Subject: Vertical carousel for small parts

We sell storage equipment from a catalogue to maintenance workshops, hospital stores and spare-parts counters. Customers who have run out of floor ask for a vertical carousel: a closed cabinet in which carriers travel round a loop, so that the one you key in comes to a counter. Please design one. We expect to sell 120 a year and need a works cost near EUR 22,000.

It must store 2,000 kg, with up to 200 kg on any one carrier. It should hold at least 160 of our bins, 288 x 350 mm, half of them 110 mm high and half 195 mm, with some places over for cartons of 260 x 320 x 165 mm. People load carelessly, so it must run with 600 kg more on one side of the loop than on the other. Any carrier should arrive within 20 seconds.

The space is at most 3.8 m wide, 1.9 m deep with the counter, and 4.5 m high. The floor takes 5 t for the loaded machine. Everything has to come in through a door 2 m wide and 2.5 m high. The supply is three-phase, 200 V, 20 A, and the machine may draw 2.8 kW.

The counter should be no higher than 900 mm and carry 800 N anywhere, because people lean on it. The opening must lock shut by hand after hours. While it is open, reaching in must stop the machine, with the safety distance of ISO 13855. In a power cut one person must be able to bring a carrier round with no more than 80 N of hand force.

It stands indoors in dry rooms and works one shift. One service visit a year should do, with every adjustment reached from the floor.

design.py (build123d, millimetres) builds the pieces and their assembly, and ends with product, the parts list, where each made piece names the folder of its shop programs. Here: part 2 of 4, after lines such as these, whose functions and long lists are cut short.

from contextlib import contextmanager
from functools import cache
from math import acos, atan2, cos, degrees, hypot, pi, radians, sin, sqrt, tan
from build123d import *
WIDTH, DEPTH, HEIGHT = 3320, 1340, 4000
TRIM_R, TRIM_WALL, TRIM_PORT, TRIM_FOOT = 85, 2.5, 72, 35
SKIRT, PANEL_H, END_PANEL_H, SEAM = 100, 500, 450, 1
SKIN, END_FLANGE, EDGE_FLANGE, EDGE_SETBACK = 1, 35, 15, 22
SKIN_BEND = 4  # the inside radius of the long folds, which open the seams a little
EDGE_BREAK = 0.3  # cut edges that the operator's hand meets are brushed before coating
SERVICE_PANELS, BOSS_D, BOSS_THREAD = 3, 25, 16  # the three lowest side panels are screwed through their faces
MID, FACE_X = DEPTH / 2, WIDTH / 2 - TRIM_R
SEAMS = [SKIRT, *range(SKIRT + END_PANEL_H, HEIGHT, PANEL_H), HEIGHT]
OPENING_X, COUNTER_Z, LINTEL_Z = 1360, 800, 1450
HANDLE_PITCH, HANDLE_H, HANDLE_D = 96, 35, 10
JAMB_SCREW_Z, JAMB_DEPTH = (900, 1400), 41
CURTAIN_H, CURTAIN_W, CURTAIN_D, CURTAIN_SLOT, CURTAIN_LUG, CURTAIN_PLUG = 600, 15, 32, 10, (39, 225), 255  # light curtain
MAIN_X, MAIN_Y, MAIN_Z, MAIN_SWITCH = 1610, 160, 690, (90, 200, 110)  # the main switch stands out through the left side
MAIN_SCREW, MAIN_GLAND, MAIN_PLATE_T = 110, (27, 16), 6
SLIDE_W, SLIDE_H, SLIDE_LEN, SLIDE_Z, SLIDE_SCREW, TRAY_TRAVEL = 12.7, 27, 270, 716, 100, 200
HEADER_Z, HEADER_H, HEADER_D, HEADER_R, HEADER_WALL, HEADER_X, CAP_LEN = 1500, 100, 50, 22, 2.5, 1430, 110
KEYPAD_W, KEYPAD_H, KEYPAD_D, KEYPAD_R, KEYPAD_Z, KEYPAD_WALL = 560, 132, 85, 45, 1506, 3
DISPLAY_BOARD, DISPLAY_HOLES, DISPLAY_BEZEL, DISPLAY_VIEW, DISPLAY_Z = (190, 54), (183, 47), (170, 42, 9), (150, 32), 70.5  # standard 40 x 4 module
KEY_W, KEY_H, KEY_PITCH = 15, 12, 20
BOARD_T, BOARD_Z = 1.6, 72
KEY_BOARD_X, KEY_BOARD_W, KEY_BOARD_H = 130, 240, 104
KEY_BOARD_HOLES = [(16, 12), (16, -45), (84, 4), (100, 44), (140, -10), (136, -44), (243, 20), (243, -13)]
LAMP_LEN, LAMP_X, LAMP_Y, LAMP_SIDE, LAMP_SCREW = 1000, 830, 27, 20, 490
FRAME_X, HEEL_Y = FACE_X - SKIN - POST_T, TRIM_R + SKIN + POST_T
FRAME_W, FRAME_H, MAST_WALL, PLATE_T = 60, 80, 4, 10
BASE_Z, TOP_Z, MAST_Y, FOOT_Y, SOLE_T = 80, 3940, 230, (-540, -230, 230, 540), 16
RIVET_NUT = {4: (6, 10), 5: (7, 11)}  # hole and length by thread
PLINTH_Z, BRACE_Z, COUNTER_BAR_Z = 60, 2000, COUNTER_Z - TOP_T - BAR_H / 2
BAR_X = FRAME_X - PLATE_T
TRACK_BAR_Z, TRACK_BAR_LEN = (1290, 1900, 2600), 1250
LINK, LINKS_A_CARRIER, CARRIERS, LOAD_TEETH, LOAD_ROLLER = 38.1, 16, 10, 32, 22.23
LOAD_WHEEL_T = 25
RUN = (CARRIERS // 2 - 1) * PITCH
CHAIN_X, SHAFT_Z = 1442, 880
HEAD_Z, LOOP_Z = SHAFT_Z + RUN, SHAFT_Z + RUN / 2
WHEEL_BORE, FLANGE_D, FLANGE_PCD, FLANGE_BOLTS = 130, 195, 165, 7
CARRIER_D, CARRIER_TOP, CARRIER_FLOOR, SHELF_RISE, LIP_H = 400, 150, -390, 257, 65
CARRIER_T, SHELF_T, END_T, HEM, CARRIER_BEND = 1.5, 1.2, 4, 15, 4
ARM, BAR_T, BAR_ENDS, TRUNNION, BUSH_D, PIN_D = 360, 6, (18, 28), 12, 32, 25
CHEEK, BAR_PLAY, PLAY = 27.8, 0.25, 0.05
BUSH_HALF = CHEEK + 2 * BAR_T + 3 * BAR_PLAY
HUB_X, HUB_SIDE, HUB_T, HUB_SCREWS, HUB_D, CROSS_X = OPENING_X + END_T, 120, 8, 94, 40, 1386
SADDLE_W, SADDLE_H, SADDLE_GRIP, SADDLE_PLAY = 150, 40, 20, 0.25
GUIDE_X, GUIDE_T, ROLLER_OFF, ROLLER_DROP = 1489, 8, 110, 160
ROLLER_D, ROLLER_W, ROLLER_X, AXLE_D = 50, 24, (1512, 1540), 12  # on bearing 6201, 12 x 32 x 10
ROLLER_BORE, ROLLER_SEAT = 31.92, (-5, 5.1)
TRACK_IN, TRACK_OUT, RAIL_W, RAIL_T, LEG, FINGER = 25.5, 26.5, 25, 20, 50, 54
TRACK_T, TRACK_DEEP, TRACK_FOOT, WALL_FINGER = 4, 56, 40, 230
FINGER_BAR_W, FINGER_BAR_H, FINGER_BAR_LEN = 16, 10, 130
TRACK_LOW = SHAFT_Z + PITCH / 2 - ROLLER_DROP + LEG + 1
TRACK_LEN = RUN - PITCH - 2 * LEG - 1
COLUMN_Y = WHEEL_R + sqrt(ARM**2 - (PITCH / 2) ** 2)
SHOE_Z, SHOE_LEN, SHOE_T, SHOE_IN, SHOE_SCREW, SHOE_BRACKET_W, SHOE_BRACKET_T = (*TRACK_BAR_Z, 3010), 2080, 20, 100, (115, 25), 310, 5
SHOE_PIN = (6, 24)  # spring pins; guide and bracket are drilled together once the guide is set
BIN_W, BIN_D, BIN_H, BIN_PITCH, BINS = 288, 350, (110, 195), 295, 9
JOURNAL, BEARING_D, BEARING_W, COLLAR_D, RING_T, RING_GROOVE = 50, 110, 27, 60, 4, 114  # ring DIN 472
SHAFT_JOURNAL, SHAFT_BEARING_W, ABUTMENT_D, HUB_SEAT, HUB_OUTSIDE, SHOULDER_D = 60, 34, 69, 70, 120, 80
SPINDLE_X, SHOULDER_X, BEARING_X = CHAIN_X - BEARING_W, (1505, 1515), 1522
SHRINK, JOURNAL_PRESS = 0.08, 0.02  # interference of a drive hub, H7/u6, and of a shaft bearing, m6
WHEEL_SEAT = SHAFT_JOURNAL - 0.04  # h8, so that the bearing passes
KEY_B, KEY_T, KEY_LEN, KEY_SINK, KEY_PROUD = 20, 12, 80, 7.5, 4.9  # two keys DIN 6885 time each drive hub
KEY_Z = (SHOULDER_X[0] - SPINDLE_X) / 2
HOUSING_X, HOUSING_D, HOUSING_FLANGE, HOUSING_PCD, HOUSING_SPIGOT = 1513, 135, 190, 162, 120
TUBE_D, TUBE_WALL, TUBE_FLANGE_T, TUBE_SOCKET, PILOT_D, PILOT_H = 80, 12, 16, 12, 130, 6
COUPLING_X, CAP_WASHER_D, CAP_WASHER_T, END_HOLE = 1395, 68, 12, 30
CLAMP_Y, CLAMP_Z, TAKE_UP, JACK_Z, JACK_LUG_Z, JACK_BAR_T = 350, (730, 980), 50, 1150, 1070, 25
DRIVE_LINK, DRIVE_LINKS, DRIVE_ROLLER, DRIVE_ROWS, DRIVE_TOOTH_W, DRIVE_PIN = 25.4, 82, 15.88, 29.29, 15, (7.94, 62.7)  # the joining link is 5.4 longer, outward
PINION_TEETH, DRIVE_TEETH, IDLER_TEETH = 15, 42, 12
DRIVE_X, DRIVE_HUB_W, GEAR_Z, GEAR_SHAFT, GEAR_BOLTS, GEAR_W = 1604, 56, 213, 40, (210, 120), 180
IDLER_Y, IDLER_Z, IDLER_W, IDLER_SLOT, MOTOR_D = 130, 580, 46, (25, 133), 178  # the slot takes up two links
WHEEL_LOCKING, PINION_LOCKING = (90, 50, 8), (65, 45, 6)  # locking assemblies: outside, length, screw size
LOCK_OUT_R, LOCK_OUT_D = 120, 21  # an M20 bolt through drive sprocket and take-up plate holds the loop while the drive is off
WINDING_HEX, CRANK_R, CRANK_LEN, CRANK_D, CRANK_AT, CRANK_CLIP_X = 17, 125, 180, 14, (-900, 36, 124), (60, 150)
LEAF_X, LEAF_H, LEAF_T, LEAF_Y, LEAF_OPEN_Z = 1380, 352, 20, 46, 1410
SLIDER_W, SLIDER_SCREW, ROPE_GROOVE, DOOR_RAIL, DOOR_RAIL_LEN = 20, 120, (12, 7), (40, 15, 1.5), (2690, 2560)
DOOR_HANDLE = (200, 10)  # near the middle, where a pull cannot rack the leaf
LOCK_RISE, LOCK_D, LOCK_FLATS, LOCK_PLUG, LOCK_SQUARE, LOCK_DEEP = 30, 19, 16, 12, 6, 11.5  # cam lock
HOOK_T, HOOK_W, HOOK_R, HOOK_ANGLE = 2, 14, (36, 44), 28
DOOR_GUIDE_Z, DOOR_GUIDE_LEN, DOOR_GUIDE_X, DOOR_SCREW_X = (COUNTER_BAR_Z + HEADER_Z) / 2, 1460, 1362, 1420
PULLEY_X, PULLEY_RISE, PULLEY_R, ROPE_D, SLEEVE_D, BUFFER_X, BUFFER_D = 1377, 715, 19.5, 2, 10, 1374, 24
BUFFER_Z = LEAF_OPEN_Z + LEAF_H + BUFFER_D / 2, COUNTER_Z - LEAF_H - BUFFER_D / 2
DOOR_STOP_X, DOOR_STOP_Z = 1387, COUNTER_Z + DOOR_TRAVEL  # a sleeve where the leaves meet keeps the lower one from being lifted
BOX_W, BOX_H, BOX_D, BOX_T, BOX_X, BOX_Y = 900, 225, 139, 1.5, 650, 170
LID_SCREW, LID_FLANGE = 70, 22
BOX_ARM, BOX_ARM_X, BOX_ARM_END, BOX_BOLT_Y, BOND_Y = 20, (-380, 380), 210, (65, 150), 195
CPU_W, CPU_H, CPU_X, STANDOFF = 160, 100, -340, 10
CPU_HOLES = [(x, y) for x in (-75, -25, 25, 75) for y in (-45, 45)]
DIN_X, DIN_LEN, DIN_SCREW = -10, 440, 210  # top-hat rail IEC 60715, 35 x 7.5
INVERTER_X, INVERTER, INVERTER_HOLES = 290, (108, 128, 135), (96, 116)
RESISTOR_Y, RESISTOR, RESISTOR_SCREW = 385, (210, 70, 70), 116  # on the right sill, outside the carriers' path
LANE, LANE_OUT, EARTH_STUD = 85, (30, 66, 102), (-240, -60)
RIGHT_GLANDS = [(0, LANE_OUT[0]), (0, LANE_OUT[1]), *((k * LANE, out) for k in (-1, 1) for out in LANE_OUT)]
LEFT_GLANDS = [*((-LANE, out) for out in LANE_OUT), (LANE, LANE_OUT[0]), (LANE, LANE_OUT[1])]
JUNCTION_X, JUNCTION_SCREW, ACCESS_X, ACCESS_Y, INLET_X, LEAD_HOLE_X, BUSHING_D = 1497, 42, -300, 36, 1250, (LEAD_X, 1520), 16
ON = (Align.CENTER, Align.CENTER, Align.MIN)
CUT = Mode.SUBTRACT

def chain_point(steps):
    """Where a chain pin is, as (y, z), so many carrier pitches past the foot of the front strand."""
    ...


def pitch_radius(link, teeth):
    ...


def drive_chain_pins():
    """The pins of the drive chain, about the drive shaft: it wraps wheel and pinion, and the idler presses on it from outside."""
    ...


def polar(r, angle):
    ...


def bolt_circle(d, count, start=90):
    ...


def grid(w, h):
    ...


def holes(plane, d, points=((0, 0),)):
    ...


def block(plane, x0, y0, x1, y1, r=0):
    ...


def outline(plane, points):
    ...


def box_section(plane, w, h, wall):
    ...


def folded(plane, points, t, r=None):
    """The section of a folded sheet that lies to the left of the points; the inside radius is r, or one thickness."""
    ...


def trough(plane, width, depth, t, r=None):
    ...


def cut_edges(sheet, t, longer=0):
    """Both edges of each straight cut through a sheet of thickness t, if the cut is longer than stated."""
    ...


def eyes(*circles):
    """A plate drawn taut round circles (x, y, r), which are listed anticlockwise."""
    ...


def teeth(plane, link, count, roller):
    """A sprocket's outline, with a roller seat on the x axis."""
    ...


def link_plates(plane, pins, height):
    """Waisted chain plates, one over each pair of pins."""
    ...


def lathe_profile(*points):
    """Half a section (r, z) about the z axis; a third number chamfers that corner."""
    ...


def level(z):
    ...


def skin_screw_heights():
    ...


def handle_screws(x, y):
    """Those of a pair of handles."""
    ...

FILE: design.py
def make_key_board():
    with BuildPart() as p:
        extrude(block(Plane.XY, KEY_BOARD_X - KEY_BOARD_W / 2, -KEY_BOARD_H / 2, KEY_BOARD_X + KEY_BOARD_W / 2, KEY_BOARD_H / 2), BOARD_T)
        extrude(holes(Plane.XY, 3.2, KEY_BOARD_HOLES), BOARD_T, mode=CUT)
    return p.part


# Carriers: the origin is the axis of the support pins
def make_carrier_tray():
    front, back = END_T - CARRIER_D / 2, CARRIER_D / 2 - END_T
    with BuildPart() as p:
        extrude(folded(Plane.YZ, [(front + HEM, CARRIER_FLOOR + LIP_H), (front, CARRIER_FLOOR + LIP_H), (front, CARRIER_FLOOR), (back, CARRIER_FLOOR), (back, CARRIER_TOP), (back - 20, CARRIER_TOP)], CARRIER_T, CARRIER_BEND), OPENING_X - END_T, both=True)
    return p.part


def make_carrier_shelf():
    front, back, floor = END_T - CARRIER_D / 2, CARRIER_D / 2 - END_T - CARRIER_T, CARRIER_FLOOR + SHELF_RISE
    with BuildPart() as p:
        extrude(folded(Plane.YZ, [(front + HEM, floor + LIP_H), (front, floor + LIP_H), (front, floor), (back, floor), (back, floor + 25)], SHELF_T, CARRIER_BEND), OPENING_X - END_T, both=True)
    return p.part


def make_carrier_end(brushed=True):
    with BuildPart() as p:
        extrude(trough(Plane.XZ.offset(-CARRIER_TOP), CARRIER_D, 28, END_T), CARRIER_TOP - CARRIER_FLOOR)
        extrude(holes(Plane.XY, 9, grid(HUB_SCREWS, HUB_SCREWS)), END_T, mode=CUT)
        if brushed:
            chamfer(cut_edges(p, END_T), EDGE_BREAK)
    return p.part


def make_hub_saddle():
    """Welded to a carrier's end. It drops over the hub flange, and bears and centres the carrier while the screws go in."""
    jaw, top = HUB_SIDE / 2 + SADDLE_PLAY, HUB_SIDE / 2
    foot = top - SADDLE_GRIP
    half = [(jaw, top), (jaw, foot + 5), (jaw + 5, foot), (SADDLE_W / 2, foot), (SADDLE_W / 2, foot + SADDLE_H)]
    with BuildPart() as p:
        extrude(outline(Plane.XY, half + [(-x, y) for x, y in half[::-1]]), HUB_T)
    return p.part


def make_hub_flange():
    with BuildPart() as p:
        extrude(block(Plane.XY, -HUB_SIDE / 2, -HUB_SIDE / 2, HUB_SIDE / 2, HUB_SIDE / 2, 10), HUB_T)
        extrude(holes(Plane.XY, HUB_D + 0.3), HUB_T, mode=CUT)
        extrude(holes(Plane.XY, 8, grid(HUB_SCREWS, HUB_SCREWS)), HUB_T, mode=CUT)
    return p.part


def make_hub_tube():
    end = CHAIN_X - BUSH_HALF - 0.2 - HUB_X
    with BuildPart() as p:
        revolve(lathe_profile((PIN_D / 2, 2, 0.5), (HUB_D / 2, 2, 0.5), (HUB_D / 2, end, 0.5), (PIN_D / 2, end, 0.5)))
        extrude(holes(Plane.XZ, 8.2, [(0, CROSS_X - HUB_X)]), HUB_D, both=True, mode=CUT)
    return p.part


def make_support_pin():
    """z is measured from the hub's face on the carrier."""
    r, collar, plate = (PIN_D - PLAY) / 2, CHAIN_X + BUSH_HALF + 0.2 - HUB_X, GUIDE_X - HUB_X
    with BuildPart() as p:
        revolve(lathe_profile((0, 3), (r, 3, 1), (r, collar), (18, collar, 0.5), (18, plate, 0.5), (10, plate), (10, plate + GUIDE_T, 1), (0, plate + GUIDE_T)))
        extrude(holes(Plane.XZ, 8.2, [(0, CROSS_X - HUB_X)]), PIN_D, both=True, mode=CUT)
    return p.part


def make_load_bush():
    """Bears the four arm bars and holds them apart."""
    r = (BUSH_D - PLAY) / 2
    with BuildPart() as p:
        revolve(lathe_profile((PIN_D / 2, -BUSH_HALF, 0.5), (r, -BUSH_HALF, 0.5), (r, -CHEEK), (18, -CHEEK), (18, CHEEK), (r, CHEEK), (r, BUSH_HALF, 0.5), (PIN_D / 2, BUSH_HALF, 0.5)))
    return p.part


def make_arm_bar():
    with BuildPart() as p:
        extrude(eyes((0, 0, BAR_ENDS[0]), (ARM, 0, BAR_ENDS[1])), BAR_T / 2, both=True)
        Cylinder(TRUNNION / 2, BAR_T, mode=CUT)
        with Locations((ARM, 0)):
            Cylinder(BUSH_D / 2, BAR_T, mode=CUT)
    return p.part


def make_guide_plate():
    with BuildPart() as p:
        extrude(eyes((0, 0, 25), (ROLLER_OFF, -ROLLER_DROP, 20), (ROLLER_OFF, 0, 20)), GUIDE_T)
        extrude(holes(Plane.XY, 20.2), GUIDE_T, mode=CUT)
        extrude(holes(Plane.XY, AXLE_D + 0.2, [(ROLLER_OFF, 0), (ROLLER_OFF, -ROLLER_DROP)]), GUIDE_T, mode=CUT)
    return p.part


def roller_axle(roller_x):
    """z is measured from the guide plate's outer face; the groove takes a ring DIN 471, 12 x 1."""
    r, seat = AXLE_D / 2, roller_x - 5 - GUIDE_X - GUIDE_T
    with BuildPart() as p:
        revolve(lathe_profile((0, -GUIDE_T), (r, -GUIDE_T, 0.8), (r, 0), (9, 0), (9, seat), (r, seat), (r, seat + 10), (r - 0.25, seat + 10), (r - 0.25, seat + 11.1), (r, seat + 11.1), (r, seat + 13.5, 0.5), (0, seat + 13.5)))
    return p.part


def make_short_axle():
    return roller_axle(ROLLER_X[0])


def make_long_axle():
    return roller_axle(ROLLER_X[1])


def make_roller():
    """Its bearing, 6201, snaps in behind a lip."""
    half, seat, (back, front) = ROLLER_W / 2, ROLLER_BORE / 2, ROLLER_SEAT
    with BuildPart() as p:
        revolve(lathe_profile((13, -half), (ROLLER_D / 2, -half, 1), (ROLLER_D / 2, half, 1), (seat - 0.3, half, 1), (seat - 0.3, front), (seat, front), (seat, back), (13, back)))
    return p.part


# Spindles and hubs: z points outward, from the inner end of the spindles
def make_head_spindle():
    r, seat, end = JOURNAL / 2 - 0.01, 2 * BEARING_W, FRAME_X + FRAME_W + PLATE_T + 2 - SPINDLE_X  # g6: the outer rings turn
    with BuildPart() as p:
        revolve(lathe_profile((0, END_HOLE + 0.5), (6, END_HOLE + 0.5), (6, 0.5), (r, 0.5, 1), (r, seat), (COLLAR_D / 2, seat, 0.5), (COLLAR_D / 2, end, 1), (0, end)))
    return p.part


def keyway(turn):
    with BuildSketch(Plane.YZ.rotated((0, 0, turn)).offset(HUB_SEAT / 2 - KEY_SINK)) as s:
        with Locations((0, KEY_Z)):
            SlotOverall(KEY_LEN, KEY_B, rotation=90)
    return s.sketch


def spindle(driven):
    """Its hub is shrunk on against the shoulder; a bolt in the tapped end draws it into its bearing."""
    inner, outer, seat = (x - SPINDLE_X for x in (*SHOULDER_X, BEARING_X))
    hub, journal, step = (HUB_SEAT + SHRINK) / 2, (SHAFT_JOURNAL + JOURNAL_PRESS) / 2, seat + SHAFT_BEARING_W - 0.5
    end = DRIVE_X + DRIVE_HUB_W / 2 - 2 - SPINDLE_X if driven else step
    tip = [(journal, step), (WHEEL_SEAT / 2, step + 0.5), (WHEEL_SEAT / 2, end, 1)] if driven else [(journal, end, 1)]
    with BuildPart() as p:
        revolve(lathe_profile((0, 0.5), (hub, 0.5, 1), (hub, inner), (SHOULDER_D / 2, inner, 0.5), (SHOULDER_D / 2, outer, 0.5), (ABUTMENT_D / 2, outer), (ABUTMENT_D / 2, seat, 0.5), (journal, seat), *tip, (6, end), (6, end - END_HOLE), (0, end - END_HOLE)))
        for turn in (0, 180):
            extrude(keyway(turn), 10, mode=CUT)
    return p.part


def make_drive_spindle():
    return spindle(True)


def make_tail_spindle():
    return spindle(False)


def make_drive_hub():
    """The recess in its flange takes the middle shaft's pilot."""
    face, end = CHAIN_X - LOAD_WHEEL_T / 2 - SPINDLE_X, SHOULDER_X[0] - SPINDLE_X
    spigot, coupling, r = WHEEL_BORE / 2 - 0.03, COUPLING_X - SPINDLE_X, HUB_SEAT / 2
    with BuildPart() as p:
        revolve(lathe_profile((r, 0, 1), (PILOT_D / 2, 0), (PILOT_D / 2, coupling, 1), (FLANGE_D / 2, coupling, 1), (FLANGE_D / 2, face, 1), (spigot, face), (spigot, face + LOAD_WHEEL_T, 1), (HUB_OUTSIDE / 2, face + LOAD_WHEEL_T), (HUB_OUTSIDE / 2, end, 1), (r, end, 1)))
        extrude(block(Plane.XY, -r - KEY_PROUD, -KEY_B / 2, r + KEY_PROUD, KEY_B / 2), end, mode=CUT)
        extrude(holes(level(coupling), 13.5, bolt_circle(FLANGE_PCD, FLANGE_BOLTS)), face - coupling, mode=CUT)
    return p.part


def make_head_hub():
    face, seat, r = CHAIN_X - LOAD_WHEEL_T / 2 - SPINDLE_X, 2 * BEARING_W, BEARING_D / 2
    spigot = WHEEL_BORE / 2 - 0.03
    with BuildPart() as p:
        revolve(lathe_profile((49, -5), (FLANGE_D / 2, -5, 1), (FLANGE_D / 2, face, 1), (spigot, face), (spigot, seat + 9, 1), (r, seat + 9, 1), (r, seat + RING_T + 0.15), (RING_GROOVE / 2, seat + RING_T + 0.15), (RING_GROOVE / 2, seat), (r, seat), (r, 0), (49, 0)))
        extrude(holes(level(-5), 13.5, bolt_circle(FLANGE_PCD, FLANGE_BOLTS)), face + 5, mode=CUT)
    return p.part


def make_bearing_housing():
    """z is measured from the take-up plate's inner face."""
    mouth, seat, r = HOUSING_X - BAR_X, BEARING_X - BAR_X, BEARING_D / 2
    with BuildPart() as p:
        revolve(lathe_profile((r, mouth, 1), (HOUSING_D / 2, mouth, 1), (HOUSING_D / 2, -PLATE_T), (HOUSING_FLANGE / 2, -PLATE_T, 1), (HOUSING_FLANGE / 2, 0, 1), (HOUSING_SPIGOT / 2, 0), (HOUSING_SPIGOT / 2, 8, 1), (49, 8), (49, seat + SHAFT_BEARING_W), (r, seat + SHAFT_BEARING_W), (r, seat), (RING_GROOVE / 2, seat), (RING_GROOVE / 2, seat - RING_T - 0.15), (r, seat - RING_T - 0.15)))
        extrude(holes(Plane.XY, 11, bolt_circle(HOUSING_PCD, 4, 45)), -PLATE_T, mode=CUT)
    return p.part


def make_wheel_spacer():
    return ring(SHAFT_JOURNAL + 0.2, ABUTMENT_D, DRIVE_X - DRIVE_HUB_W / 2 - BEARING_X - SHAFT_BEARING_W, 0.5)


def make_end_washer():
    """It stands clear of the spindle's end, and so clamps the bearing's inner ring."""
    with BuildPart() as p:
        Cylinder(CAP_WASHER_D / 2, CAP_WASHER_T, align=ON)
        Cylinder(6.75, CAP_WASHER_T, align=ON, mode=CUT)
    return p.part


def make_shaft_tube():
    length = 2 * (COUPLING_X - TUBE_FLANGE_T + TUBE_SOCKET)
    with BuildPart() as p:
        Cylinder(TUBE_D / 2, length)
        Cylinder(TUBE_D / 2 - TUBE_WALL, length, mode=CUT)
    return p.part


def make_shaft_flange():
    """Its pilot centres it in the drive hub, and its socket takes the tube. Both flanges are welded on in a jig that holds them by pilot and face."""
    pilot, socket, bore, t = (PILOT_D - PLAY) / 2, TUBE_D / 2 + 0.15, TUBE_D / 2 - TUBE_WALL, TUBE_FLANGE_T
    with BuildPart() as p:
        revolve(lathe_profile((socket, 0, 1), (FLANGE_D / 2, 0, 1), (FLANGE_D / 2, t, 1), (pilot, t), (pilot, t + PILOT_H, 1), (bore, t + PILOT_H), (bore, TUBE_SOCKET), (socket, TUBE_SOCKET)))
        extrude(holes(Plane.XY, 13.5, bolt_circle(FLANGE_PCD, FLANGE_BOLTS)), t, mode=CUT)
    return p.part


# Door
def leaf(meets):
    """A pan whose lower (meets = -1) or upper edge meets the other leaf, and is notched there for the lock's hook."""
    with BuildPart() as p:
        extrude(trough(Plane.XZ, 2 * LEAF_X, LEAF_T - 1, SKIN, SKIN_BEND), LEAF_H / 2 - SKIN_BEND - SKIN, both=True)
        extrude(trough(Plane.YZ, LEAF_H, LEAF_T - 1, SKIN, SKIN_BEND), LEAF_X - SKIN_BEND - SKIN, both=True)
        extrude(holes(Plane.YZ, 4.5, [(k * SLIDER_SCREW, LEAF_T / 2 + 0.5) for k in (-1, 1)]), LEAF_X, both=True, mode=CUT)
        extrude(block(Plane.XZ, -HOOK_W / 2 - 2, LOCK_DEEP - 1.5, HOOK_R[0], LEAF_T), -meets * LEAF_H, mode=CUT)
    return p.part


def make_door_leaf():
    """The upper leaf, with the ropes' studs, the handles and the lock."""
    with BuildPart() as p:
        add(leaf(-1))
        extrude(holes(Plane.XZ, 3.4, [(k * (PULLEY_X - PULLEY_R), LEAF_T / 2 - 0.5) for k in (-1, 1)]), -LEAF_H, mode=CUT)
        extrude(holes(Plane.XY, 4.5, handle_screws(DOOR_HANDLE[0], DOOR_HANDLE[1] - LEAF_H / 2)), SKIN, mode=CUT)
        with BuildSketch():
            with Locations((0, LOCK_RISE - LEAF_H / 2)):
                Circle(LOCK_D / 2 + 0.1)
                Rectangle(LOCK_FLATS + 0.2, 2 * LOCK_D, mode=Mode.INTERSECT)
        extrude(amount=SKIN, mode=CUT)
    return p.part


def make_lower_door_leaf():
    with BuildPart() as p:
        add(leaf(1))
        extrude(holes(Plane.YZ, 4.5, [(0, LEAF_T / 2 + 0.5)]), LEAF_X, both=True, mode=CUT)
    return p.part


def leaf_rail(length):
    """Stiffens a leaf from inside. The upper leaf's is shorter by the weight of handles and lock."""
    with BuildPart() as p:
        extrude(box_section(Plane.YZ, *DOOR_RAIL), length / 2, both=True)
    return p.part


def make_door_rail():
    return leaf_rail(DOOR_RAIL_LEN[0])


def make_upper_door_rail():
    return leaf_rail(DOOR_RAIL_LEN[1])


def make_lock_hook():
    """A quarter turn swings it down through both notches, and its finger passes under the lower leaf's flange."""
    (inner, outer), half = HOOK_R, HOOK_W / 2
    back, throat = (-sqrt(outer**2 - half**2), half), (-sqrt(inner**2 - half**2), -half)
    with BuildPart() as p:
        with BuildSketch():
            with BuildLine():
                Polyline(throat, (half, -half), (half, half), back)
                RadiusArc(back, polar(outer, 180 + HOOK_ANGLE), -outer)
                Line(polar(outer, 180 + HOOK_ANGLE), polar(inner, 180 + HOOK_ANGLE))
                RadiusArc(polar(inner, 180 + HOOK_ANGLE), throat, inner)
            make_face()
            Rectangle(LOCK_SQUARE + 0.1, LOCK_SQUARE + 0.1, mode=CUT)
        extrude(amount=HOOK_T)
    return p.part


def make_door_slider():
    """z points outward from the leaf's end; the groove lets the rope pass, or holds its eye.
    It ends short of the leaf's edges, to leave room for the sleeve where the leaves meet."""
    with BuildPart() as p:
        Box(LEAF_H - SLEEVE_D - 1, LEAF_T, SLIDER_W, align=ON)
        extrude(block(Plane.YZ, -ROPE_GROOVE[0] / 2, SLIDER_W - ROPE_GROOVE[1], ROPE_GROOVE[0] / 2, SLIDER_W), LEAF_H, both=True, mode=CUT)
        extrude(holes(Plane.XY, 4, [(k * SLIDER_SCREW, 1) for k in (-1, 1)]), SLIDER_W, mode=CUT)
        extrude(holes(Plane.XY, 4.5, [(0, 1)]), SLIDER_W, mode=CUT)
    return p.part


def make_door_guide():
    """An extruded channel with a fin; y is measured back from the crossbars, x outward from its mouth. Both ends are drilled alike, so that it serves both sides."""
    front, back, web = LEAF_Y - JAMB_DEPTH - 0.5, LEAF_Y + LEAF_T - JAMB_DEPTH + 0.5, LEAF_X + SLIDER_W + 1 - DOOR_GUIDE_X
    fin = DOOR_SCREW_X - DOOR_GUIDE_X
    sleeves = [(PULLEY_X, PULLEY_RISE), (DOOR_STOP_X, DOOR_STOP_Z - DOOR_GUIDE_Z)] + [(BUFFER_X, z - DOOR_GUIDE_Z) for z in BUFFER_Z]
    with BuildPart() as p:
        with BuildSketch() as section:
            Polygon((0, 0), (fin + 12, 0), (fin + 12, front), (web + 3, front), (web + 3, back + 3), (0, back + 3), (0, back), (web, back), (web, front), (0, front), align=None)
            fillet(section.vertices(), 0.5)
        extrude(amount=DOOR_GUIDE_LEN / 2, both=True)
        extrude(holes(Plane.XZ, 6.6, [(fin, k * (HEADER_Z - DOOR_GUIDE_Z)) for k in (-1, 1)]), -front, mode=CUT)
        extrude(holes(Plane.XZ, 6.2, [(x - DOOR_GUIDE_X, k * z) for x, z in sleeves for k in (-1, 1)]), -back - 3, mode=CUT)
    return p.part


def make_door_pulley():
    r, half, root, bore = PULLEY_R + 2, LEAF_T / 2 + 0.3, PULLEY_R - ROPE_D / 2, SLEEVE_D / 2 + 0.1
    with BuildPart() as p:
        revolve(lathe_profile((bore, -half), (r, -half, 0.5), (r, -1.5), (root, -1.5), (root, 1.5), (r, 1.5), (r, half, 0.5), (bore, half)))
    return p.part


def make_door_sleeve():
    """Spans the guide's channel, and carries a pulley or a buffer, or stops the lower leaf."""
    half = LEAF_T / 2 + 0.5
    with BuildPart() as p:
        revolve(lathe_profile((3.25, -half), (SLEEVE_D / 2, -half, 0.3), (SLEEVE_D / 2, half, 0.3), (3.25, half)))
    return p.part


# Control box: z points forward from the back wall
def cpu_holes():
    return [(CPU_X + x, y) for x, y in CPU_HOLES]


def make_control_box():
    with BuildPart() as p:
        extrude(trough(Plane.XZ, BOX_W, BOX_D, BOX_T), BOX_H / 2 - 2 * BOX_T, both=True)
        extrude(trough(Plane.YZ, BOX_H, BOX_D, BOX_T), BOX_W / 2 - 2 * BOX_T, both=True)
        extrude(holes(Plane.XY, 4.2, cpu_holes()), BOX_T, mode=CUT)
        extrude(holes(Plane.XY, 5, [EARTH_STUD]), BOX_T, mode=CUT)
        extrude(holes(Plane.XY, 3.3, [(DIN_X + k * DIN_SCREW, 0) for k in (-1, 1)] + [(INVERTER_X + x, y) for x, y in grid(*INVERTER_HOLES)]), BOX_T, mode=CUT)
        extrude(holes(Plane.XZ, 6.6, [(x, BOX_Y - y) for x in BOX_ARM_X for y in BOX_BOLT_Y]), BOX_H, mode=CUT)
        extrude(holes(Plane.YZ, 20.5, RIGHT_GLANDS), BOX_W, mode=CUT)
        extrude(holes(Plane.YZ, 20.5, LEFT_GLANDS), -BOX_W, mode=CUT)
        extrude(holes(Plane.YZ, 3.3, [(k * LID_SCREW, BOX_D - 10) for k in (-1, 1)]), BOX_W, both=True, mode=CUT)
    return p.part


def make_control_lid():
    with BuildPart() as p:
        extrude(trough(Plane.XZ, BOX_W + 2 * BOX_T, LID_FLANGE + 3, BOX_T), BOX_H / 2 - 2, both=True)
        extrude(holes(Plane.YZ, 4.8, [(k * LID_SCREW, 10 + 2 * BOX_T) for k in (-1, 1)]), BOX_W, both=True, mode=CUT)
        with BuildSketch():
            with Locations((-INVERTER_X, 75), (-INVERTER_X, -75)):
                with GridLocations(12, 0, 10, 1):
                    SlotOverall(40, 5, rotation=90)
        extrude(amount=BOX_T, mode=CUT)  # air for the inverter's fan
    return p.part


def make_controller_board():
    with BuildPart() as p:
        Box(CPU_W, CPU_H, BOARD_T, align=ON)
        extrude(holes(Plane.XY, 3.2, CPU_HOLES), BOARD_T, mode=CUT)
    return p.part


# Bought: chains and sprockets
def roller_chain(pins, height, rows, roller, free, pin=None):
    """rows: where the inner and the outer plates lie across the chain; pin: diameter and length."""
    pairs = list(zip(pins, pins[1:] + pins[:1]))
    with BuildPart() as p:
        solids = [Solid.extrude(plate, (0, 0, b - a)) for kind in (0, 1) for a, b in rows[kind] for plate in link_plates(level(a), pairs[kind::2], height * (1 - 0.12 * kind))]
        half = rows[0][-1][0] + 1
        solids += [Solid.make_cylinder(roller / 2, 2 * half, Plane((q.X, q.Y, -half))) for q in pins if free(q)]
        if pin:
            face = rows[1][-1][1]
            solids += [Solid.make_cylinder(pin[0] / 2, pin[1] / 2 - face, Plane((q.X, q.Y, z))) for q in pins for z in (face, -pin[1] / 2)]
        add(solids)
    return p.part


def make_load_chain():
    pins = [chain_point(k / LINKS_A_CARRIER) - Vector(MID, SHAFT_Z) for k in range(CARRIERS * LINKS_A_CARRIER)]
    return roller_chain(pins, 36, ([(-17.5, -12.7), (12.7, 17.5)], [(-22.7, -17.5), (17.5, 22.7)]), LOAD_ROLLER, lambda q: 100 < q.Y < RUN - 100)


def make_chain_attachment():
    """The chain's U-link with a long pin each side; x points out of the loop. The grooves take clips DIN 6799, 9."""
    r, groove = (TRUNNION - PLAY) / 2, BUSH_HALF
    with BuildPart() as p:
        extrude(block(Plane.XY, -17, -22, 25, 22, 4), CHEEK, both=True)
        revolve(lathe_profile((0, 0), (r, 0), (r, groove), (4.5, groove), (4.5, groove + 1.15), (r, groove + 1.15), (r, groove + 4, 0.8), (0, groove + 4)))
        mirror(about=Plane.XY)
        extrude(block(Plane.XY, -30, -30, 20, 30), 23, both=True, mode=CUT)
    return p.part


def make_drive_chain():
    pins, wheels = drive_chain_pins()
    rows = ([(-25.8, -22.3), (-7, -3.5), (3.5, 7), (22.3, 25.8)], [(-29, -25.8), (-3.5, 3.5), (25.8, 29)])
    return roller_chain(pins, 24, rows, DRIVE_ROLLER, lambda q: all((q - c).length > abs(r) + 17 for c, r in wheels), DRIVE_PIN)


def make_load_sprocket():
    with BuildPart() as p:
        extrude(teeth(Plane.XY, LINK, LOAD_TEETH, LOAD_ROLLER), LOAD_WHEEL_T / 2, both=True)
        Cylinder(WHEEL_BORE / 2, LOAD_WHEEL_T, mode=CUT)
        extrude(holes(Plane.XY, 12, bolt_circle(FLANGE_PCD, FLANGE_BOLTS)), LOAD_WHEEL_T, both=True, mode=CUT)
    return p.part


def duplex_sprocket(count, bore, hub, width=DRIVE_HUB_W):
    with BuildPart() as p:
        for k in (-1, 1):
            extrude(teeth(level(k * DRIVE_ROWS / 2), DRIVE_LINK, count, DRIVE_ROLLER), DRIVE_TOOTH_W / 2, both=True)
        Cylinder(pitch_radius(DRIVE_LINK, count) - 16, DRIVE_ROWS)
        Cylinder(hub / 2, width)
        Cylinder(bore / 2, width, mode=CUT)
    return p.part


def make_drive_sprocket():
    with BuildPart() as p:
        add(duplex_sprocket(DRIVE_TEETH, WHEEL_LOCKING[0], 140))
        extrude(holes(Plane.XY, LOCK_OUT_D, bolt_circle(2 * LOCK_OUT_R, 6)), DRIVE_HUB_W, both=True, mode=CUT)
    return p.part


def make_pinion():
    return duplex_sprocket(PINION_TEETH, PINION_LOCKING[0], 90)


def locking_assembly(bore, outside, length, screw):
    """Two slit cones, as their ring of cap screws has drawn them tight on shaft and hub."""
    heads = bolt_circle((bore + outside) / 2, 8)
    with BuildPart() as p:
        add(ring(bore, outside, length, 0.5))
        extrude(holes(level(length), 1.6 * screw, heads), screw)
        with BuildSketch(level(length + screw)):
            with Locations(*heads):
                RegularPolygon(0.4 * screw, 6, major_radius=False)
        extrude(amount=-screw / 2, mode=CUT)
    return p.part


def make_wheel_locking_assembly():
    return locking_assembly(WHEEL_SEAT, *WHEEL_LOCKING)


def make_pinion_locking_assembly():
    return locking_assembly(GEAR_SHAFT, *PINION_LOCKING)


def make_idler():
    return duplex_sprocket(IDLER_TEETH, 36, 56, IDLER_W)


def make_idler_sleeve():
    half, foot = IDLER_W / 2 + 0.1, FRAME_X - DRIVE_X
    with BuildPart() as p:
        revolve(lathe_profile((10.25, foot), (22, foot), (22, -half), (17.98, -half), (17.98, half), (22, half), (22, half + 2.4), (10.25, half + 2.4)))
    return p.part


def make_key():
    with BuildPart() as p:
        with BuildSketch():
            SlotOverall(KEY_LEN - 0.1, KEY_B - 0.02)
        extrude(amount=KEY_T)
    return p.part


# Bought: the gearmotor, about its output axis; z points outward from its mounting face, the motor lies along -x
def motor_plane(x):
    return Plane(origin=(x, 0, -GEAR_W / 2), x_dir=(0, 1, 0), z_dir=(-1, 0, 0))


def make_gearbox():
    with BuildPart() as p:
        extrude(block(Plane.XY, -125, -105, 125, 88, 25), -GEAR_W)
        fillet(p.edges().group_by(Axis.Z)[0], 12)
        extrude(holes(Plane.XY, 70), 4)
        extrude(holes(level(4), GEAR_SHAFT + 0.1), -150, mode=CUT)
        extrude(holes(Plane.XY, 12, grid(*GEAR_BOLTS)), -26, mode=CUT)
    return p.part


def make_gearbox_shaft():
    """Ordered without a keyway, for the pinion's locking assembly."""
    with BuildPart() as p:
        revolve(lathe_profile((0, -145.9), (GEAR_SHAFT / 2, -145.9), (GEAR_SHAFT / 2, DRIVE_X + DRIVE_HUB_W / 2 - 2 - BAR_X, 1), (0, DRIVE_X + DRIVE_HUB_W / 2 - 2 - BAR_X)))
        extrude(holes(level(4.1), 52), DRIVE_X - DRIVE_HUB_W / 2 - BAR_X - 4.1)
    return p.part


def make_motor():
    with BuildPart() as p:
        extrude(holes(motor_plane(-125), MOTOR_D), 25)
        extrude(holes(motor_plane(-150), MOTOR_D - 26), 230)
        with BuildSketch(motor_plane(-150)):
            with PolarLocations(MOTOR_D / 2 - 10, 24):
                Rectangle(19, 4)
        extrude(amount=215)
        extrude(block(Plane.XZ.offset(-60), -320, -GEAR_W / 2 - 55, -200, -GEAR_W / 2 + 55, 10), -80)  # terminal box
        extrude(holes(motor_plane(-320), 24, [(115, -25), (115, 25)]), 20)
    return p.part


def make_brake():
    with BuildPart() as p:
        extrude(holes(motor_plane(-380), MOTOR_D), 110)
        fillet(p.edges().group_by(Axis.X)[0], 20)
        extrude(block(Plane.XZ.offset(12 - MOTOR_D / 2), -450, -GEAR_W / 2 - 6, -415, -GEAR_W / 2 + 6, 5), -12, mode=CUT)  # slot for the lever
    return p.part


def make_brake_lever():
    """Pulled toward the front it lifts the brake, whose springs bring it back. Here it stands still"""
    with BuildPart() as p:
        extrude(holes(Plane.XZ.offset(12 - MOTOR_D / 2), 10, [(-422, -GEAR_W / 2)]), -80)
        extrude(holes(Plane.XZ.offset(-68 - MOTOR_D / 2), 20, [(-422, -GEAR_W / 2)]), -80)
        fillet(p.edges().group_by(Axis.Y)[-1], 6)
    return p.part


def make_encoder():
    with BuildPart() as p:
        extrude(holes(motor_plane(-490), 58), 45)
        extrude(holes(Plane.XY.offset(-GEAR_W / 2), 14, [(-515, 0)]), -45)  # M12 plug
        extrude(holes(motor_plane(-490), 20), 45, mode=CUT)
    return p.part

def make_motor_shaft():
    """The rotor's tail, which passes through the encoder and ends in a hexagon for the crank. Here it stands still"""
    with BuildPart() as p:
        extrude(holes(motor_plane(-490), 20), 48)
        extrude(hexagon(motor_plane(-538), WINDING_HEX), 22)
    return p.part


def make_hand_crank():
    """Its socket's mouth is the origin, and its shaft lies along x."""
    with BuildPart() as p:
        with BuildLine(Plane.XZ) as path:
            FilletPolyline((30, 0), (CRANK_LEN, 0), (CRANK_LEN, CRANK_R), (CRANK_LEN + 30, CRANK_R), radius=18)
        sweep(holes(Plane.YZ.offset(30), CRANK_D), path.wire())
        extrude(holes(Plane.YZ, 26), 32)
        extrude(holes(Plane.YZ.offset(CRANK_LEN + 25), 22, [(0, CRANK_R)]), 90)
        extrude(hexagon(Plane.YZ, WINDING_HEX + 0.2), 22, mode=CUT)
    return p.part


def make_crank_clip():
    t, rise, jaw = 0.8, CRANK_AT[2] - SKIRT, 5.5
    with BuildPart() as p:
        with BuildSketch(Plane.YZ):
            with Locations((0, rise)):
                Circle(CRANK_D / 2 + t)
            Rectangle(2 * (jaw + t), rise + 9, align=(Align.CENTER, Align.MIN))
            with Locations((0, rise)):
                Circle(CRANK_D / 2, mode=CUT)
            with Locations((0, t)):
                Rectangle(2 * jaw, 2 * rise, align=(Align.CENTER, Align.MIN), mode=CUT)
        extrude(amount=6, both=True)
        extrude(holes(Plane.XY, 4.5), t, mode=CUT)
    return p.part


# Bought: bearings, rings, slides, feet and fittings
def ring(bore, outside, width, edge=0.3):
    with BuildPart() as p:
        revolve(lathe_profile((bore / 2, 0, edge), (outside / 2, 0, edge), (outside / 2, width, edge), (bore / 2, width, edge)))
    return p.part


def make_bearing_inner_ring():
    return ring(JOURNAL, 69, BEARING_W, 1)


def make_bearing_outer_ring():
    return ring(69.04, BEARING_D, BEARING_W, 1)


def make_shaft_bearing_inner_ring():
    return ring(SHAFT_JOURNAL, 76, SHAFT_BEARING_W, 1)


def make_shaft_bearing_outer_ring():
    return ring(76.04, BEARING_D, SHAFT_BEARING_W, 1)


def make_roller_bearing():
    return ring(AXLE_D, 32, 10)


def open_ring(bore, outside, t, gap):
    with BuildPart() as p:
        Cylinder(outside / 2, t, align=ON)
        Cylinder(bore / 2, t, align=ON, mode=CUT)
        extrude(block(Plane.XY, 0, -gap / 2, outside, gap / 2), t, mode=CUT)
    return p.part


def make_snap_ring():
    return open_ring(98, RING_GROOVE, RING_T, 20)


def make_axle_ring():
    return open_ring(AXLE_D - 0.5, 16, 1, 2)


def make_pin_clip():
    return open_ring(9, 18.5, 1.1, 7.6)


def make_guide_pin():
    return open_ring(3.6, *SHOE_PIN, 1)


def make_slide_channel():
    """z points from the hanger to the tray, x to the front."""
    with BuildPart() as p:
        Box(SLIDE_LEN, SLIDE_H, 10, align=ON)
        extrude(block(Plane.YZ.offset(2 - SLIDE_LEN / 2), -11, 3.2, 11, 8), SLIDE_LEN, mode=CUT)
        extrude(block(Plane.YZ.offset(2 - SLIDE_LEN / 2), -8, 8, 8, 10), SLIDE_LEN, mode=CUT)
        extrude(block(level(3), 10 - SLIDE_LEN / 2 + TRAY_TRAVEL, -3, 14 - SLIDE_LEN / 2 + TRAY_TRAVEL, 3), 1.7)
        extrude(holes(Plane.XY, 4, [(k * SLIDE_SCREW, 0) for k in (-1, 1)]), 4, mode=CUT)
    return p.part


def make_slide_runner():
    with BuildPart() as p:
        extrude(block(Plane.YZ.offset(2 - SLIDE_LEN / 2), -10.95, 3.25, 10.95, 7.95), SLIDE_LEN - 2)
        extrude(block(Plane.YZ.offset(2 - SLIDE_LEN / 2), -7.5, 7.95, 7.5, SLIDE_W), SLIDE_LEN - 2)
        extrude(block(Plane.YZ.offset(10 - SLIDE_LEN / 2), -3.5, 3, 3.5, 5), SLIDE_LEN, mode=CUT)
        extrude(holes(level(SLIDE_W), 4, [(k * SLIDE_SCREW, 0) for k in (-1, 1)]), -6, mode=CUT)
    return p.part


def make_levelling_foot():
    with BuildPart() as p:
        revolve(lathe_profile((0, 0), (40, 0), (40, 12, 5), (8, 12), (8, 70, 1), (0, 70)))
        with BuildSketch(level(12)):
            RegularPolygon(12, 6, major_radius=False)
        extrude(amount=10)
        extrude(block(Plane.XY, 0, -22, 85, 22, 10), 6)
        extrude(holes(Plane.XY, 17.5, [(62, 0)]), 6, mode=CUT)  # for an M16 floor anchor
    return p.part


def make_bow_handle():
    half, rise = HANDLE_PITCH / 2, HANDLE_H - HANDLE_D / 2
    with BuildPart() as p:
        with BuildLine(Plane.XZ) as path:
            FilletPolyline((-half, 0), (-half, rise), (half, rise), (half, 0), radius=15)
        sweep(holes(Plane.XY, HANDLE_D, [(-half, 0)]), path.wire())
        extrude(holes(Plane.XY, 4, [(-half, 0), (half, 0)]), 10, mode=CUT)
    return p.part


def make_door_buffer():
    with BuildPart() as p:
        Cylinder(BUFFER_D / 2, LEAF_T)
        Cylinder(SLEEVE_D / 2, LEAF_T, mode=CUT)
    return p.part


def make_lock_barrel():
    """The leaf's face is z = 0."""
    with BuildPart() as p:
        with BuildSketch():
            Circle(LOCK_D / 2)
            Rectangle(LOCK_FLATS, LOCK_D, mode=Mode.INTERSECT)
        extrude(amount=0.2 - LOCK_DEEP)
        revolve(lathe_profile((0, 0), (11.5, 0), (11.5, 3, 1.5), (0, 3)))
        Cylinder(LOCK_PLUG / 2 + 0.05, 4 * LOCK_DEEP, mode=CUT)
    return p.part


def make_lock_plug():
    with BuildPart() as p:
        extrude(holes(level(3), LOCK_PLUG), -LOCK_DEEP - 3)
        extrude(block(level(-LOCK_DEEP), -LOCK_SQUARE / 2, -LOCK_SQUARE / 2, LOCK_SQUARE / 2, LOCK_SQUARE / 2), 0.1 - HOOK_T)
        extrude(holes(level(-LOCK_DEEP - HOOK_T), 4), 7, mode=CUT)
        extrude(block(level(3), -1, -4, 1, 4), -8, mode=CUT)  # keyhole
    return p.part


def make_barrel_nut():
    return nut(LOCK_D, 22, 3.5)


# Bought: electrics
def make_din_rail():
    with BuildPart() as p:
        extrude(folded(Plane.YZ, [(-17.5, 6.5), (-13.5, 6.5), (-13.5, 0), (13.5, 0), (13.5, 6.5), (17.5, 6.5)], 1), DIN_LEN / 2, both=True)
        extrude(holes(Plane.XY, 5.2, [(k * DIN_SCREW, 0) for k in (-1, 1)]), 1, mode=CUT)
    return p.part


def rail_device(w, h, d, poles):
    """A housing that clips over the rail's lips, with a row of terminals above and below."""
    with BuildPart() as p:
        extrude(block(level(3), -w / 2, -h / 2, w / 2, h / 2), 0.6 * d)
        extrude(block(level(3), -w / 2, -22, w / 2, 22), d - 3)
        extrude(outline(Plane.YZ, [(-18, 3), (18, 3), (17, 6.5), (17.5, 6.5), (17.5, 7.5), (-17.5, 7.5), (-17.5, 6.5), (-17, 6.5)]), w, both=True, mode=CUT)
        extrude(holes(level(3 + 0.6 * d), 5, [((i + 0.5) * w / poles - w / 2, k * (h / 2 - 5)) for i in range(poles) for k in (-1, 1)]), -5, mode=CUT)
    return p.part


def make_breaker():
    return rail_device(54, 85, 75, 3)


def make_control_breaker():
    return rail_device(36, 85, 75, 2)


def make_contactor():
    return rail_device(45, 78, 90, 4)


def make_safety_relay():
    return rail_device(22.5, 100, 115, 3)


def make_power_supply():
    return rail_device(40, 90, 100, 4)


def make_terminal_block():
    return rail_device(62, 60, 45, 10)


def make_inverter():
    w, h, d = INVERTER
    with BuildPart() as p:
        Box(w, h, 4, align=ON)
        extrude(block(Plane.XY, -w / 2, 13 - h / 2, w / 2, h / 2 - 13, 3), d - 5)
        extrude(block(level(d - 5), -30, 0, 30, 40, 3), 5)
        with Locations((0, 0, 4)):
            with GridLocations(12, 0, 7, 1):
                Box(7, h, 40, align=ON, mode=CUT)
        extrude(holes(Plane.XY, 5, grid(*INVERTER_HOLES)), 4, mode=CUT)
    return p.part


def make_braking_resistor():
    """Its element lies inside a louvred steel cage, which stands off its wall on two feet."""
    length, width, height = RESISTOR
    with BuildPart() as p:
        extrude(block(level(6), -length / 2, -width / 2, length / 2, width / 2), height - 6)
        for k in (-1, 1):
            extrude(block(Plane.XY, k * (length / 2 - 3), -20, k * length / 2, 20), 6)
            extrude(block(Plane.XY, k * length / 2, -20, k * (RESISTOR_SCREW + 7), 20), 2)
        extrude(holes(Plane.XY, 5.5, [(k * RESISTOR_SCREW, 0) for k in (-1, 1)]), 2, mode=CUT)
        with BuildSketch(level(height)):
            with GridLocations(16, 0, 12, 1):
                Rectangle(5, width - 20)
        extrude(amount=-4, mode=CUT)
    return p.part


def make_main_switch():
    """In its own case, with two lugs, two glands below, and a handle that takes a padlock."""
    w, h, d = MAIN_SWITCH
    with BuildPart() as p:
        extrude(block(Plane.XY, -w / 2, -h / 2, w / 2, h / 2, 6), d)
        fillet(p.edges().group_by(Axis.Z)[-1], 4)
        extrude(block(Plane.XY, -12, -MAIN_SCREW - 8, 12, MAIN_SCREW + 8, 4), 4)
        extrude(holes(Plane.XY, 5.5, [(0, k * MAIN_SCREW) for k in (-1, 1)]), 4, mode=CUT)
        extrude(holes(Plane.XZ.offset(h / 2), 22, [(k * MAIN_GLAND[0], MAIN_GLAND[1]) for k in (-1, 1)]), 22)
        extrude(holes(level(d), 64), 8)
        extrude(block(level(d + 8), -6, -30, 6, 30, 5), 17)
        extrude(holes(Plane.YZ, 8, [(-18, d + 16)]), 6, both=True, mode=CUT)
    return p.part


def eyelet(bore, outside, t, barrel, length):
    """A ring with a crimped barrel along x."""
    with BuildPart() as p:
        Cylinder(outside / 2, t, align=ON)
        extrude(block(Plane.XY, 0, -barrel / 2, length, barrel / 2), t)
        extrude(block(Plane.XY, outside / 2 + 2, -barrel / 2, length, barrel / 2), min(barrel, 3 * t))
        Cylinder(bore / 2, t, align=ON, mode=CUT)
    return p.part


def make_cable_lug():
    return eyelet(6.4, 12, 1.5, 6, 22)


def make_rope_eye():
    return eyelet(4.3, 8.5, 3, 3.6, 18)


def make_rope_stud():
    with BuildPart() as p:
        revolve(lathe_profile((0, -12), (1.5, -12, 0.3), (1.5, 8), (2.2, 8), (2.2, 24, 0.5), (0, 24)))
    return p.part


def make_cable_gland():
    with BuildPart() as p:
        revolve(lathe_profile((0, -12), (10, -12), (10, 0), (11.5, 0), (11.5, 24, 3), (0, 24)))
        with BuildSketch():
            RegularPolygon(12, 6, major_radius=False)
        extrude(amount=5)
        Cylinder(6.6, 50, mode=CUT)
    return p.part


def make_cable_bushing():
    r = BUSHING_D / 2
    with BuildPart() as p:
        revolve(lathe_profile((r - 1.5, -7), (r, -7, 0.5), (r, 0), (r + 1.5, 0), (r + 1.5, 0.5), (r - 1.5, 0.5)))
    return p.part


def make_gland_nut():
    return nut(20, 24, 6)


def make_junction_box():
    with BuildPart() as p:
        extrude(block(Plane.XY, -50, -10, 50, 10, 4), 4)
        extrude(block(Plane.XY, -35, -30, 35, 30, 4), 36)
        extrude(holes(Plane.XY, 4.5, [(k * JUNCTION_SCREW, 0) for k in (-1, 1)]), 4, mode=CUT)
        extrude(holes(Plane.XZ.offset(-30), 12, [(x, 27) for x in (-24, -8, 8, 24)]), -10)  # M12 sockets
    return p.part


def panel_switch(*head):
    """A 22 mm operator with its contact block behind the panel."""
    with BuildPart() as p:
        revolve(lathe_profile((0, -48), (10, -48), (10, -16), (11, -16), (11, 0), (15, 0), (15, 4, 1), *head))
    return p.part


def make_stop_button():
    return panel_switch((9, 4), (9, 12), (16, 12), (16, 22, 4), (0, 22))


def make_selector_switch():
    with BuildPart() as p:
        add(panel_switch((13, 4), (13, 11, 1), (0, 11)))
        extrude(block(level(11), -3.5, -16, 3.5, 16, 3), 13)
    return p.part


def make_key_switch():
    with BuildPart() as p:
        add(panel_switch((11, 4), (11, 14, 1), (0, 14)))
        extrude(block(Plane.YZ, -10, 13, 10, 36, 5), 1, both=True)
    return p.part


def make_switch_nut():
    return nut(22, 27, 6)


def light_curtain(up):
    """Its window, on x = 0, looks toward -x; y = 0 lies on the bar. The socket is at the lower end when z points up, as on the right."""
    lug_x, lug_z = CURTAIN_LUG
    with BuildPart() as p:
        extrude(block(Plane.XY, 0, 0, CURTAIN_D, CURTAIN_W, 1), CURTAIN_H / 2 + 4, both=True)
        for k in (-1, 1):
            extrude(block(Plane.XZ, CURTAIN_D - 2, k * lug_z - 10, lug_x + 7, k * lug_z + 10), -3)
        extrude(holes(Plane.XZ, 4.5, [(lug_x, k * lug_z) for k in (-1, 1)]), -3, mode=CUT)
        extrude(holes(Plane.YZ.offset(CURTAIN_D), 12, [(CURTAIN_W / 2, -up * CURTAIN_PLUG)]), 14)
    return p.part


def make_curtain_receiver():
    return light_curtain(1)


def make_curtain_sender():
    return light_curtain(-1)


def make_reference_switch():
    with BuildPart() as p:
        revolve(lathe_profile((0, -40), (6, -40, 1), (6, 0, 0.5), (0, 0)))
    return p.part


def make_reflector():
    with BuildPart() as p:
        Cylinder(10, 3, align=ON)
    return p.part


def make_access_switch():
    with BuildPart() as p:
        Box(54, 16, 3, align=ON)
        Box(28, 16, 24, align=ON)
        extrude(holes(Plane.XY, 4.5, [(-20, 0), (20, 0)]), 3, mode=CUT)
        extrude(holes(Plane.XZ, 7, [(0, 16)]), ACCESS_Y - SKIN)  # plunger
    return p.part


def make_lamp():
    """z points down and y to the front: the slanted face shines under the upper leaf into the carriers."""
    half = LAMP_SIDE / 2
    with BuildPart() as p:
        Box(LAMP_LEN, LAMP_SIDE, 3, align=ON)
        extrude(outline(Plane.YZ, [(-half, 0), (half, 0), (half, LAMP_SIDE), (half - 4, LAMP_SIDE), (-half, 4)]), LAMP_SCREW - 10, both=True)
        extrude(holes(Plane.XY, 4.5, [(k * LAMP_SCREW, 0) for k in (-1, 1)]), 3, mode=CUT)
    return p.part


def make_display():
    with BuildPart() as p:
        Box(*DISPLAY_BOARD, BOARD_T, align=ON)
        with Locations((0, 0, BOARD_T)):
            Box(*DISPLAY_BEZEL, align=ON)
        extrude(holes(Plane.XY, 3.5, grid(*DISPLAY_HOLES)), BOARD_T, mode=CUT)
    return p.part


def make_keypad_key():
    with BuildPart() as p:
        Box(12, 12, 4, align=ON)
        extrude(holes(Plane.XY, 6), 8)
        extrude(block(level(7), -KEY_W / 2, -KEY_H / 2, KEY_W / 2, KEY_H / 2, 2), KEYPAD_D - BOARD_Z - 5)
    return p.part


# What the carriers hold
def parts_bin(height):
    with BuildPart() as p:
        extrude(block(Plane.XY, 4 - BIN_W / 2, 4 - BIN_D / 2, BIN_W / 2 - 4, BIN_D / 2 - 4, 8), height - 10)
        extrude(block(level(height - 10), -BIN_W / 2, -BIN_D / 2, BIN_W / 2, BIN_D / 2, 12), 10)
        extrude(block(level(2), 6 - BIN_W / 2, 6 - BIN_D / 2, BIN_W / 2 - 6, BIN_D / 2 - 6, 6), height, mode=CUT)
    return p.part


def make_low_bin():
    return parts_bin(BIN_H[0])


def make_tall_bin():
    return parts_bin(BIN_H[1])


def goods_box(*size):
    with BuildPart() as p:
        Box(*size, align=ON)
    return p.part


def make_carton():
    return goods_box(220, 300, 265)


def make_parts_box():
    return goods_box(200, 300, 270)


def make_low_carton():
    return goods_box(260, 320, 165)


# Standard fasteners: the head bears on z = 0
HEX = {6: (10, 4), 8: (13, 5.3), 10: (16, 6.4), 12: (18, 7.5), 16: (24, 10), 20: (30, 12.5)}
BUTTON = {4: (7.6, 2.2, 2.5), 5: (9.5, 2.75, 3), 6: (10.5, 3.3, 4), 8: (14, 4.4, 5)}
SOCKET = {4: (7, 3), 10: (16, 8)}


def shank(d, length):
    return (0, -length), (d / 2, -length, min(0.6, 0.12 * d)), (d / 2, 0)


def hexagon(plane, across):
    with BuildSketch(plane) as s:
        RegularPolygon(across / 2, 6, major_radius=False)
    return s.sketch


def hex_bolt(d, length):
    with BuildPart() as p:
        revolve(lathe_profile(*shank(d, length), (0, 0)))
        extrude(hexagon(Plane.XY, HEX[d][0]), HEX[d][1])
    return p.part


def cap_screw(d, length):
    head, key = SOCKET[d]
    with BuildPart() as p:
        revolve(lathe_profile(*shank(d, length), (head / 2, 0), (head / 2, d, d / 10), (0, d)))
        extrude(hexagon(level(d), key), -0.55 * d, mode=CUT)
    return p.part


def button_screw(d, length):
    head, height, key = BUTTON[d]
    with BuildPart() as p:
        revolve(lathe_profile(*shank(d, length), (head / 2, 0), (head / 2, 0.15 * height), (0.45 * head, 0.4 * height), (0.62 * key, height), (0, height)))
        extrude(hexagon(level(height), key), -0.55 * height, mode=CUT)
    return p.part


def pan_screw(d, length, tapping=True):
    head, height = 1.9 * d, 0.82 * d
    point = ((0, -length), (0.1 * d, -length), (d / 2, 0.8 * d - length), (d / 2, 0)) if tapping else shank(d, length)
    with BuildPart() as p:
        revolve(lathe_profile(*point, (head / 2, 0), (head / 2, height, 0.35 * d), (0, height)))
        for w, h in ((0.45 * d, 0.1 * d), (0.1 * d, 0.45 * d)):
            extrude(block(level(height), -w, -h, w, h), -0.5 * height, mode=CUT)
    return p.part


def nut(d, across, height):
    with BuildPart() as p:
        extrude(hexagon(Plane.XY, across), height)
        Cylinder(d / 2, height, align=ON, mode=CUT)
    return p.part


def washer(bore, outside, t):
    with BuildPart() as p:
        Cylinder(outside / 2, t, align=ON)
        Cylinder(bore / 2, t, align=ON, mode=CUT)
    return p.part


def make_wide_washer():
    return washer(8.4, 24, 2)


def rivet_nut(d):
    """Flush with the wall at z = 0."""
    outside, length = RIVET_NUT[d]
    with BuildPart() as p:
        extrude(holes(Plane.XY, outside), -length)
        extrude(holes(Plane.XY, d), -length, mode=CUT)
    return p.part


def make_standoff():
    return washer(3, 4.2, STANDOFF)


def make_earth_stud():
    with BuildPart() as p:
        revolve(lathe_profile((0, 0), (2.5, 0), (2.5, 12, 0.6), (0, 12)))
    return p.part


def lock_nut(d, across, height):
    with BuildPart() as p:
        add(nut(d, across, 0.74 * height))
        add(washer(d, 0.9 * across, height))
    return p.part


# Assembly: every copy's place, its body, its joins and its step
X, Y, Z = Vector(1, 0, 0), Vector(0, 1, 0), Vector(0, 0, 1)
SIDES = {1: Location(), -1: Location((0, DEPTH, 0), (0, 0, 180))}  # the left side is the right one, turned round
HAND = {1: "right", -1: "left"}
FLIP = Rot(180, 0, 0)
HUNG = (9, 8, 7, 6, 5, 4, 0, 1, 2, 3)  # the order in which the carriers go in
places, bodies, joins, order = {}, {"frame": []}, [], []
benches = [order]


def facing(point, z_dir, x_dir):
    return Plane(point, x_dir, z_dir).location


def outward(s, x, across, z):
    """A place on side s with z pointing outward and y up; across runs from the middle of the loop."""
    return SIDES[s] * facing((x, MID + across, z), X, Y)


def inward(s, x, across, z):
    return SIDES[s] * facing((x, MID + across, z), -X, -Y)


def forward(x, y, z):
    return facing((x, y, z), -Y, X)


def backward(x, y, z):
    return facing((x, y, z), Y, -X)


def spots(place, points, z=0, flip=False):
    return [place * Pos(x, y, z) * (FLIP if flip else Location()) for x, y in points]


def xyz(v):
    return [round(c, 4) for c in Vector(v)]


def copies(piece, at, body="frame", **held):
    """Names new copies; weld=[...], press=[...] and the like join each of them to those named."""
    names = []
    for place in at if isinstance(at, list) else [at]:
        places.setdefault(piece, []).append(place)
        names.append(f"{piece}-{len(places[piece])}")
    bodies.setdefault(body, []).extend(names)
    joins.extend([name, other, kind] for kind, others in held.items() for other in others for name in names)
    return names


def step(names, *path):
    """The moves lead from the place outward."""
    way = {"path": [xyz(move) for move in path]} if len(path) > 1 else {"from": xyz(path[0].normalized()), "travel": round(path[0].length)}
    benches[-1].append({"put": names, **way})
    return names


def put(piece, at, *path, body="frame", **held):
    return step(copies(piece, at, body, **held), *path)


def screw_in(piece, at, body="frame", room=2):
    """Screws and nuts come along their own axis."""
    at = at if isinstance(at, list) else [at]
    length = float(piece.split("x")[1]) if "x" in piece and "nut" not in piece.lower() else 20
    return put(piece, at, at[0].z_axis.direction * (length + room), body=body)


def bushing(at, wall):
    put("Cable bushing", at, at.z_axis.direction * 10, press=wall)


def rivet_nuts(d, at, wall):
    put(f"Rivet nut M{d}", at, at[0].z_axis.direction * 15, crimp=wall)


@contextmanager
def group(name, *path):
    benches.append([])
    yield
    order.append({"group": name, "steps": benches.pop()})
    if path:
        step([f"@{name}"], *path)


def side_frame(s):
    """Welded in a jig, with its tracks."""
    side, out, middle = SIDES[s], s * X * 150, FRAME_X + FRAME_W / 2
    with group(f"{HAND[s]} frame", Z * 100):
        sill = put("Frame rail", side * facing((middle, MID, BASE_Z), Z, Y), Z * 100)
        put("Sole bar", side * facing((middle, MID, BASE_Z - FRAME_H / 2 - SOLE_T), Z, Y), -Z * 50, weld=sill)
        masts = put("Mast", [side * Pos(middle, MID + k * MAST_Y, BASE_Z + FRAME_H / 2) for k in (-1, 1)], Z * 100, weld=sill)
        for k, mast in zip((-1, 1), masts):
            put("Panel boss", [outward(s, FRAME_X + FRAME_W, k * MAST_Y, z) for z in skin_screw_heights() if z < SEAMS[SERVICE_PANELS]], out, weld=[mast])
        head = put("Frame rail", side * facing((middle, MID, TOP_Z), Z, Y), Z * 100, weld=masts)
        posts = put("Corner post", [side * corner(k, FRAME_X, HEEL_Y, 0) for k in (-1, 1)], -out, weld=sill + head)
        for k, post in zip((-1, 1), posts):
            put("Post plate", [side * corner(k, FACE_X, TRIM_R, z) for z in (TRIM_FOOT - PLATE_T, HEIGHT - PLATE_T)], out, weld=[post])
        bars = put("Track bar", [outward(s, BAR_X, 0, z) for z in TRACK_BAR_Z], -out, weld=masts + posts)
        curve = HEAD_Z - ROLLER_DROP
        plate = put("Head plate", outward(s, BAR_X, ROLLER_OFF, curve), -out, weld=masts)
        _, outer = [put(rail, outward(s, BAR_X - RAIL_T, ROLLER_OFF, curve), -out, weld=plate) for rail in ("Inner rail", "Outer rail")]
        for gap, angles, held in ((-TRACK_IN, ["Straight rail"] * 2, bars), (TRACK_OUT, ["Right track wall", "Left track wall"], bars + outer)):
            for k, angle in zip((-1, 1), angles):
                at = inward(s, BAR_X, ROLLER_OFF + k * (COLUMN_Y + gap), TRACK_LOW + TRACK_LEN / 2) * Rot(0, 0, 180 * (k * gap > 0))
                rail = put(angle, at, -out, weld=held)
                put("Finger bar", Pos(0, 0, (FINGER_BAR_LEN - TRACK_LEN) / 2 - FINGER) * at * Pos(TRACK_T, 0, RAIL_T + 1), -out, weld=rail)
        back = put("Spindle plate", outward(s, FRAME_X + FRAME_W, 0, HEAD_Z), out, weld=masts)
        put("Head spindle", outward(s, SPINDLE_X, 0, HEAD_Z), -out * 2, weld=plate + back)
        for z, carrier in zip(SHOE_Z, bars + plate):
            put("Guide bracket", outward(s, CHAIN_X + SHOE_T / 2, 0, z), -out, weld=[carrier])
        for k, mast in zip((-1, 1), masts):
            at = outward(s, FRAME_X, CLAMP_Y, sum(CLAMP_Z) / 2) if k > 0 else inward(s, FRAME_X + PLATE_T, -CLAMP_Y, sum(CLAMP_Z) / 2)
            put("Clamp plate", at, out, weld=[mast])
        put("Jack bar", side * facing((FRAME_X + 25, MID, JACK_Z), Z, Y), out, weld=masts)
        if s > 0:
            put("Motor plate", outward(s, BAR_X, 0, GEAR_Z), -out, weld=masts)
        else:
            put("Switch plate", outward(s, MAIN_X, MID - MAIN_Y, MAIN_Z), out, weld=posts[1:])
        put("Levelling foot", [side * facing((middle, MID + y, 0), Z, -X) for y in FOOT_Y], -Z * 60)


def corner(k, x, inset, z):
    """The front (k = -1) or rear corner of the right side; x and y of the piece point out of the cabinet."""
    return Location((x, MID + k * (MID - inset), z), (0, 0, 45 * (k - 1)))


def crossbar_ends(bar, side, z):
    for s in (1, -1):
        put("Counter plate" if z == COUNTER_BAR_Z else "Crossbar plate", side * facing((s * (BAR_X + PLATE_T / 2) - PLATE_T / 2, 0, z), X, Y), side.x_axis.direction * s * 50, weld=bar)
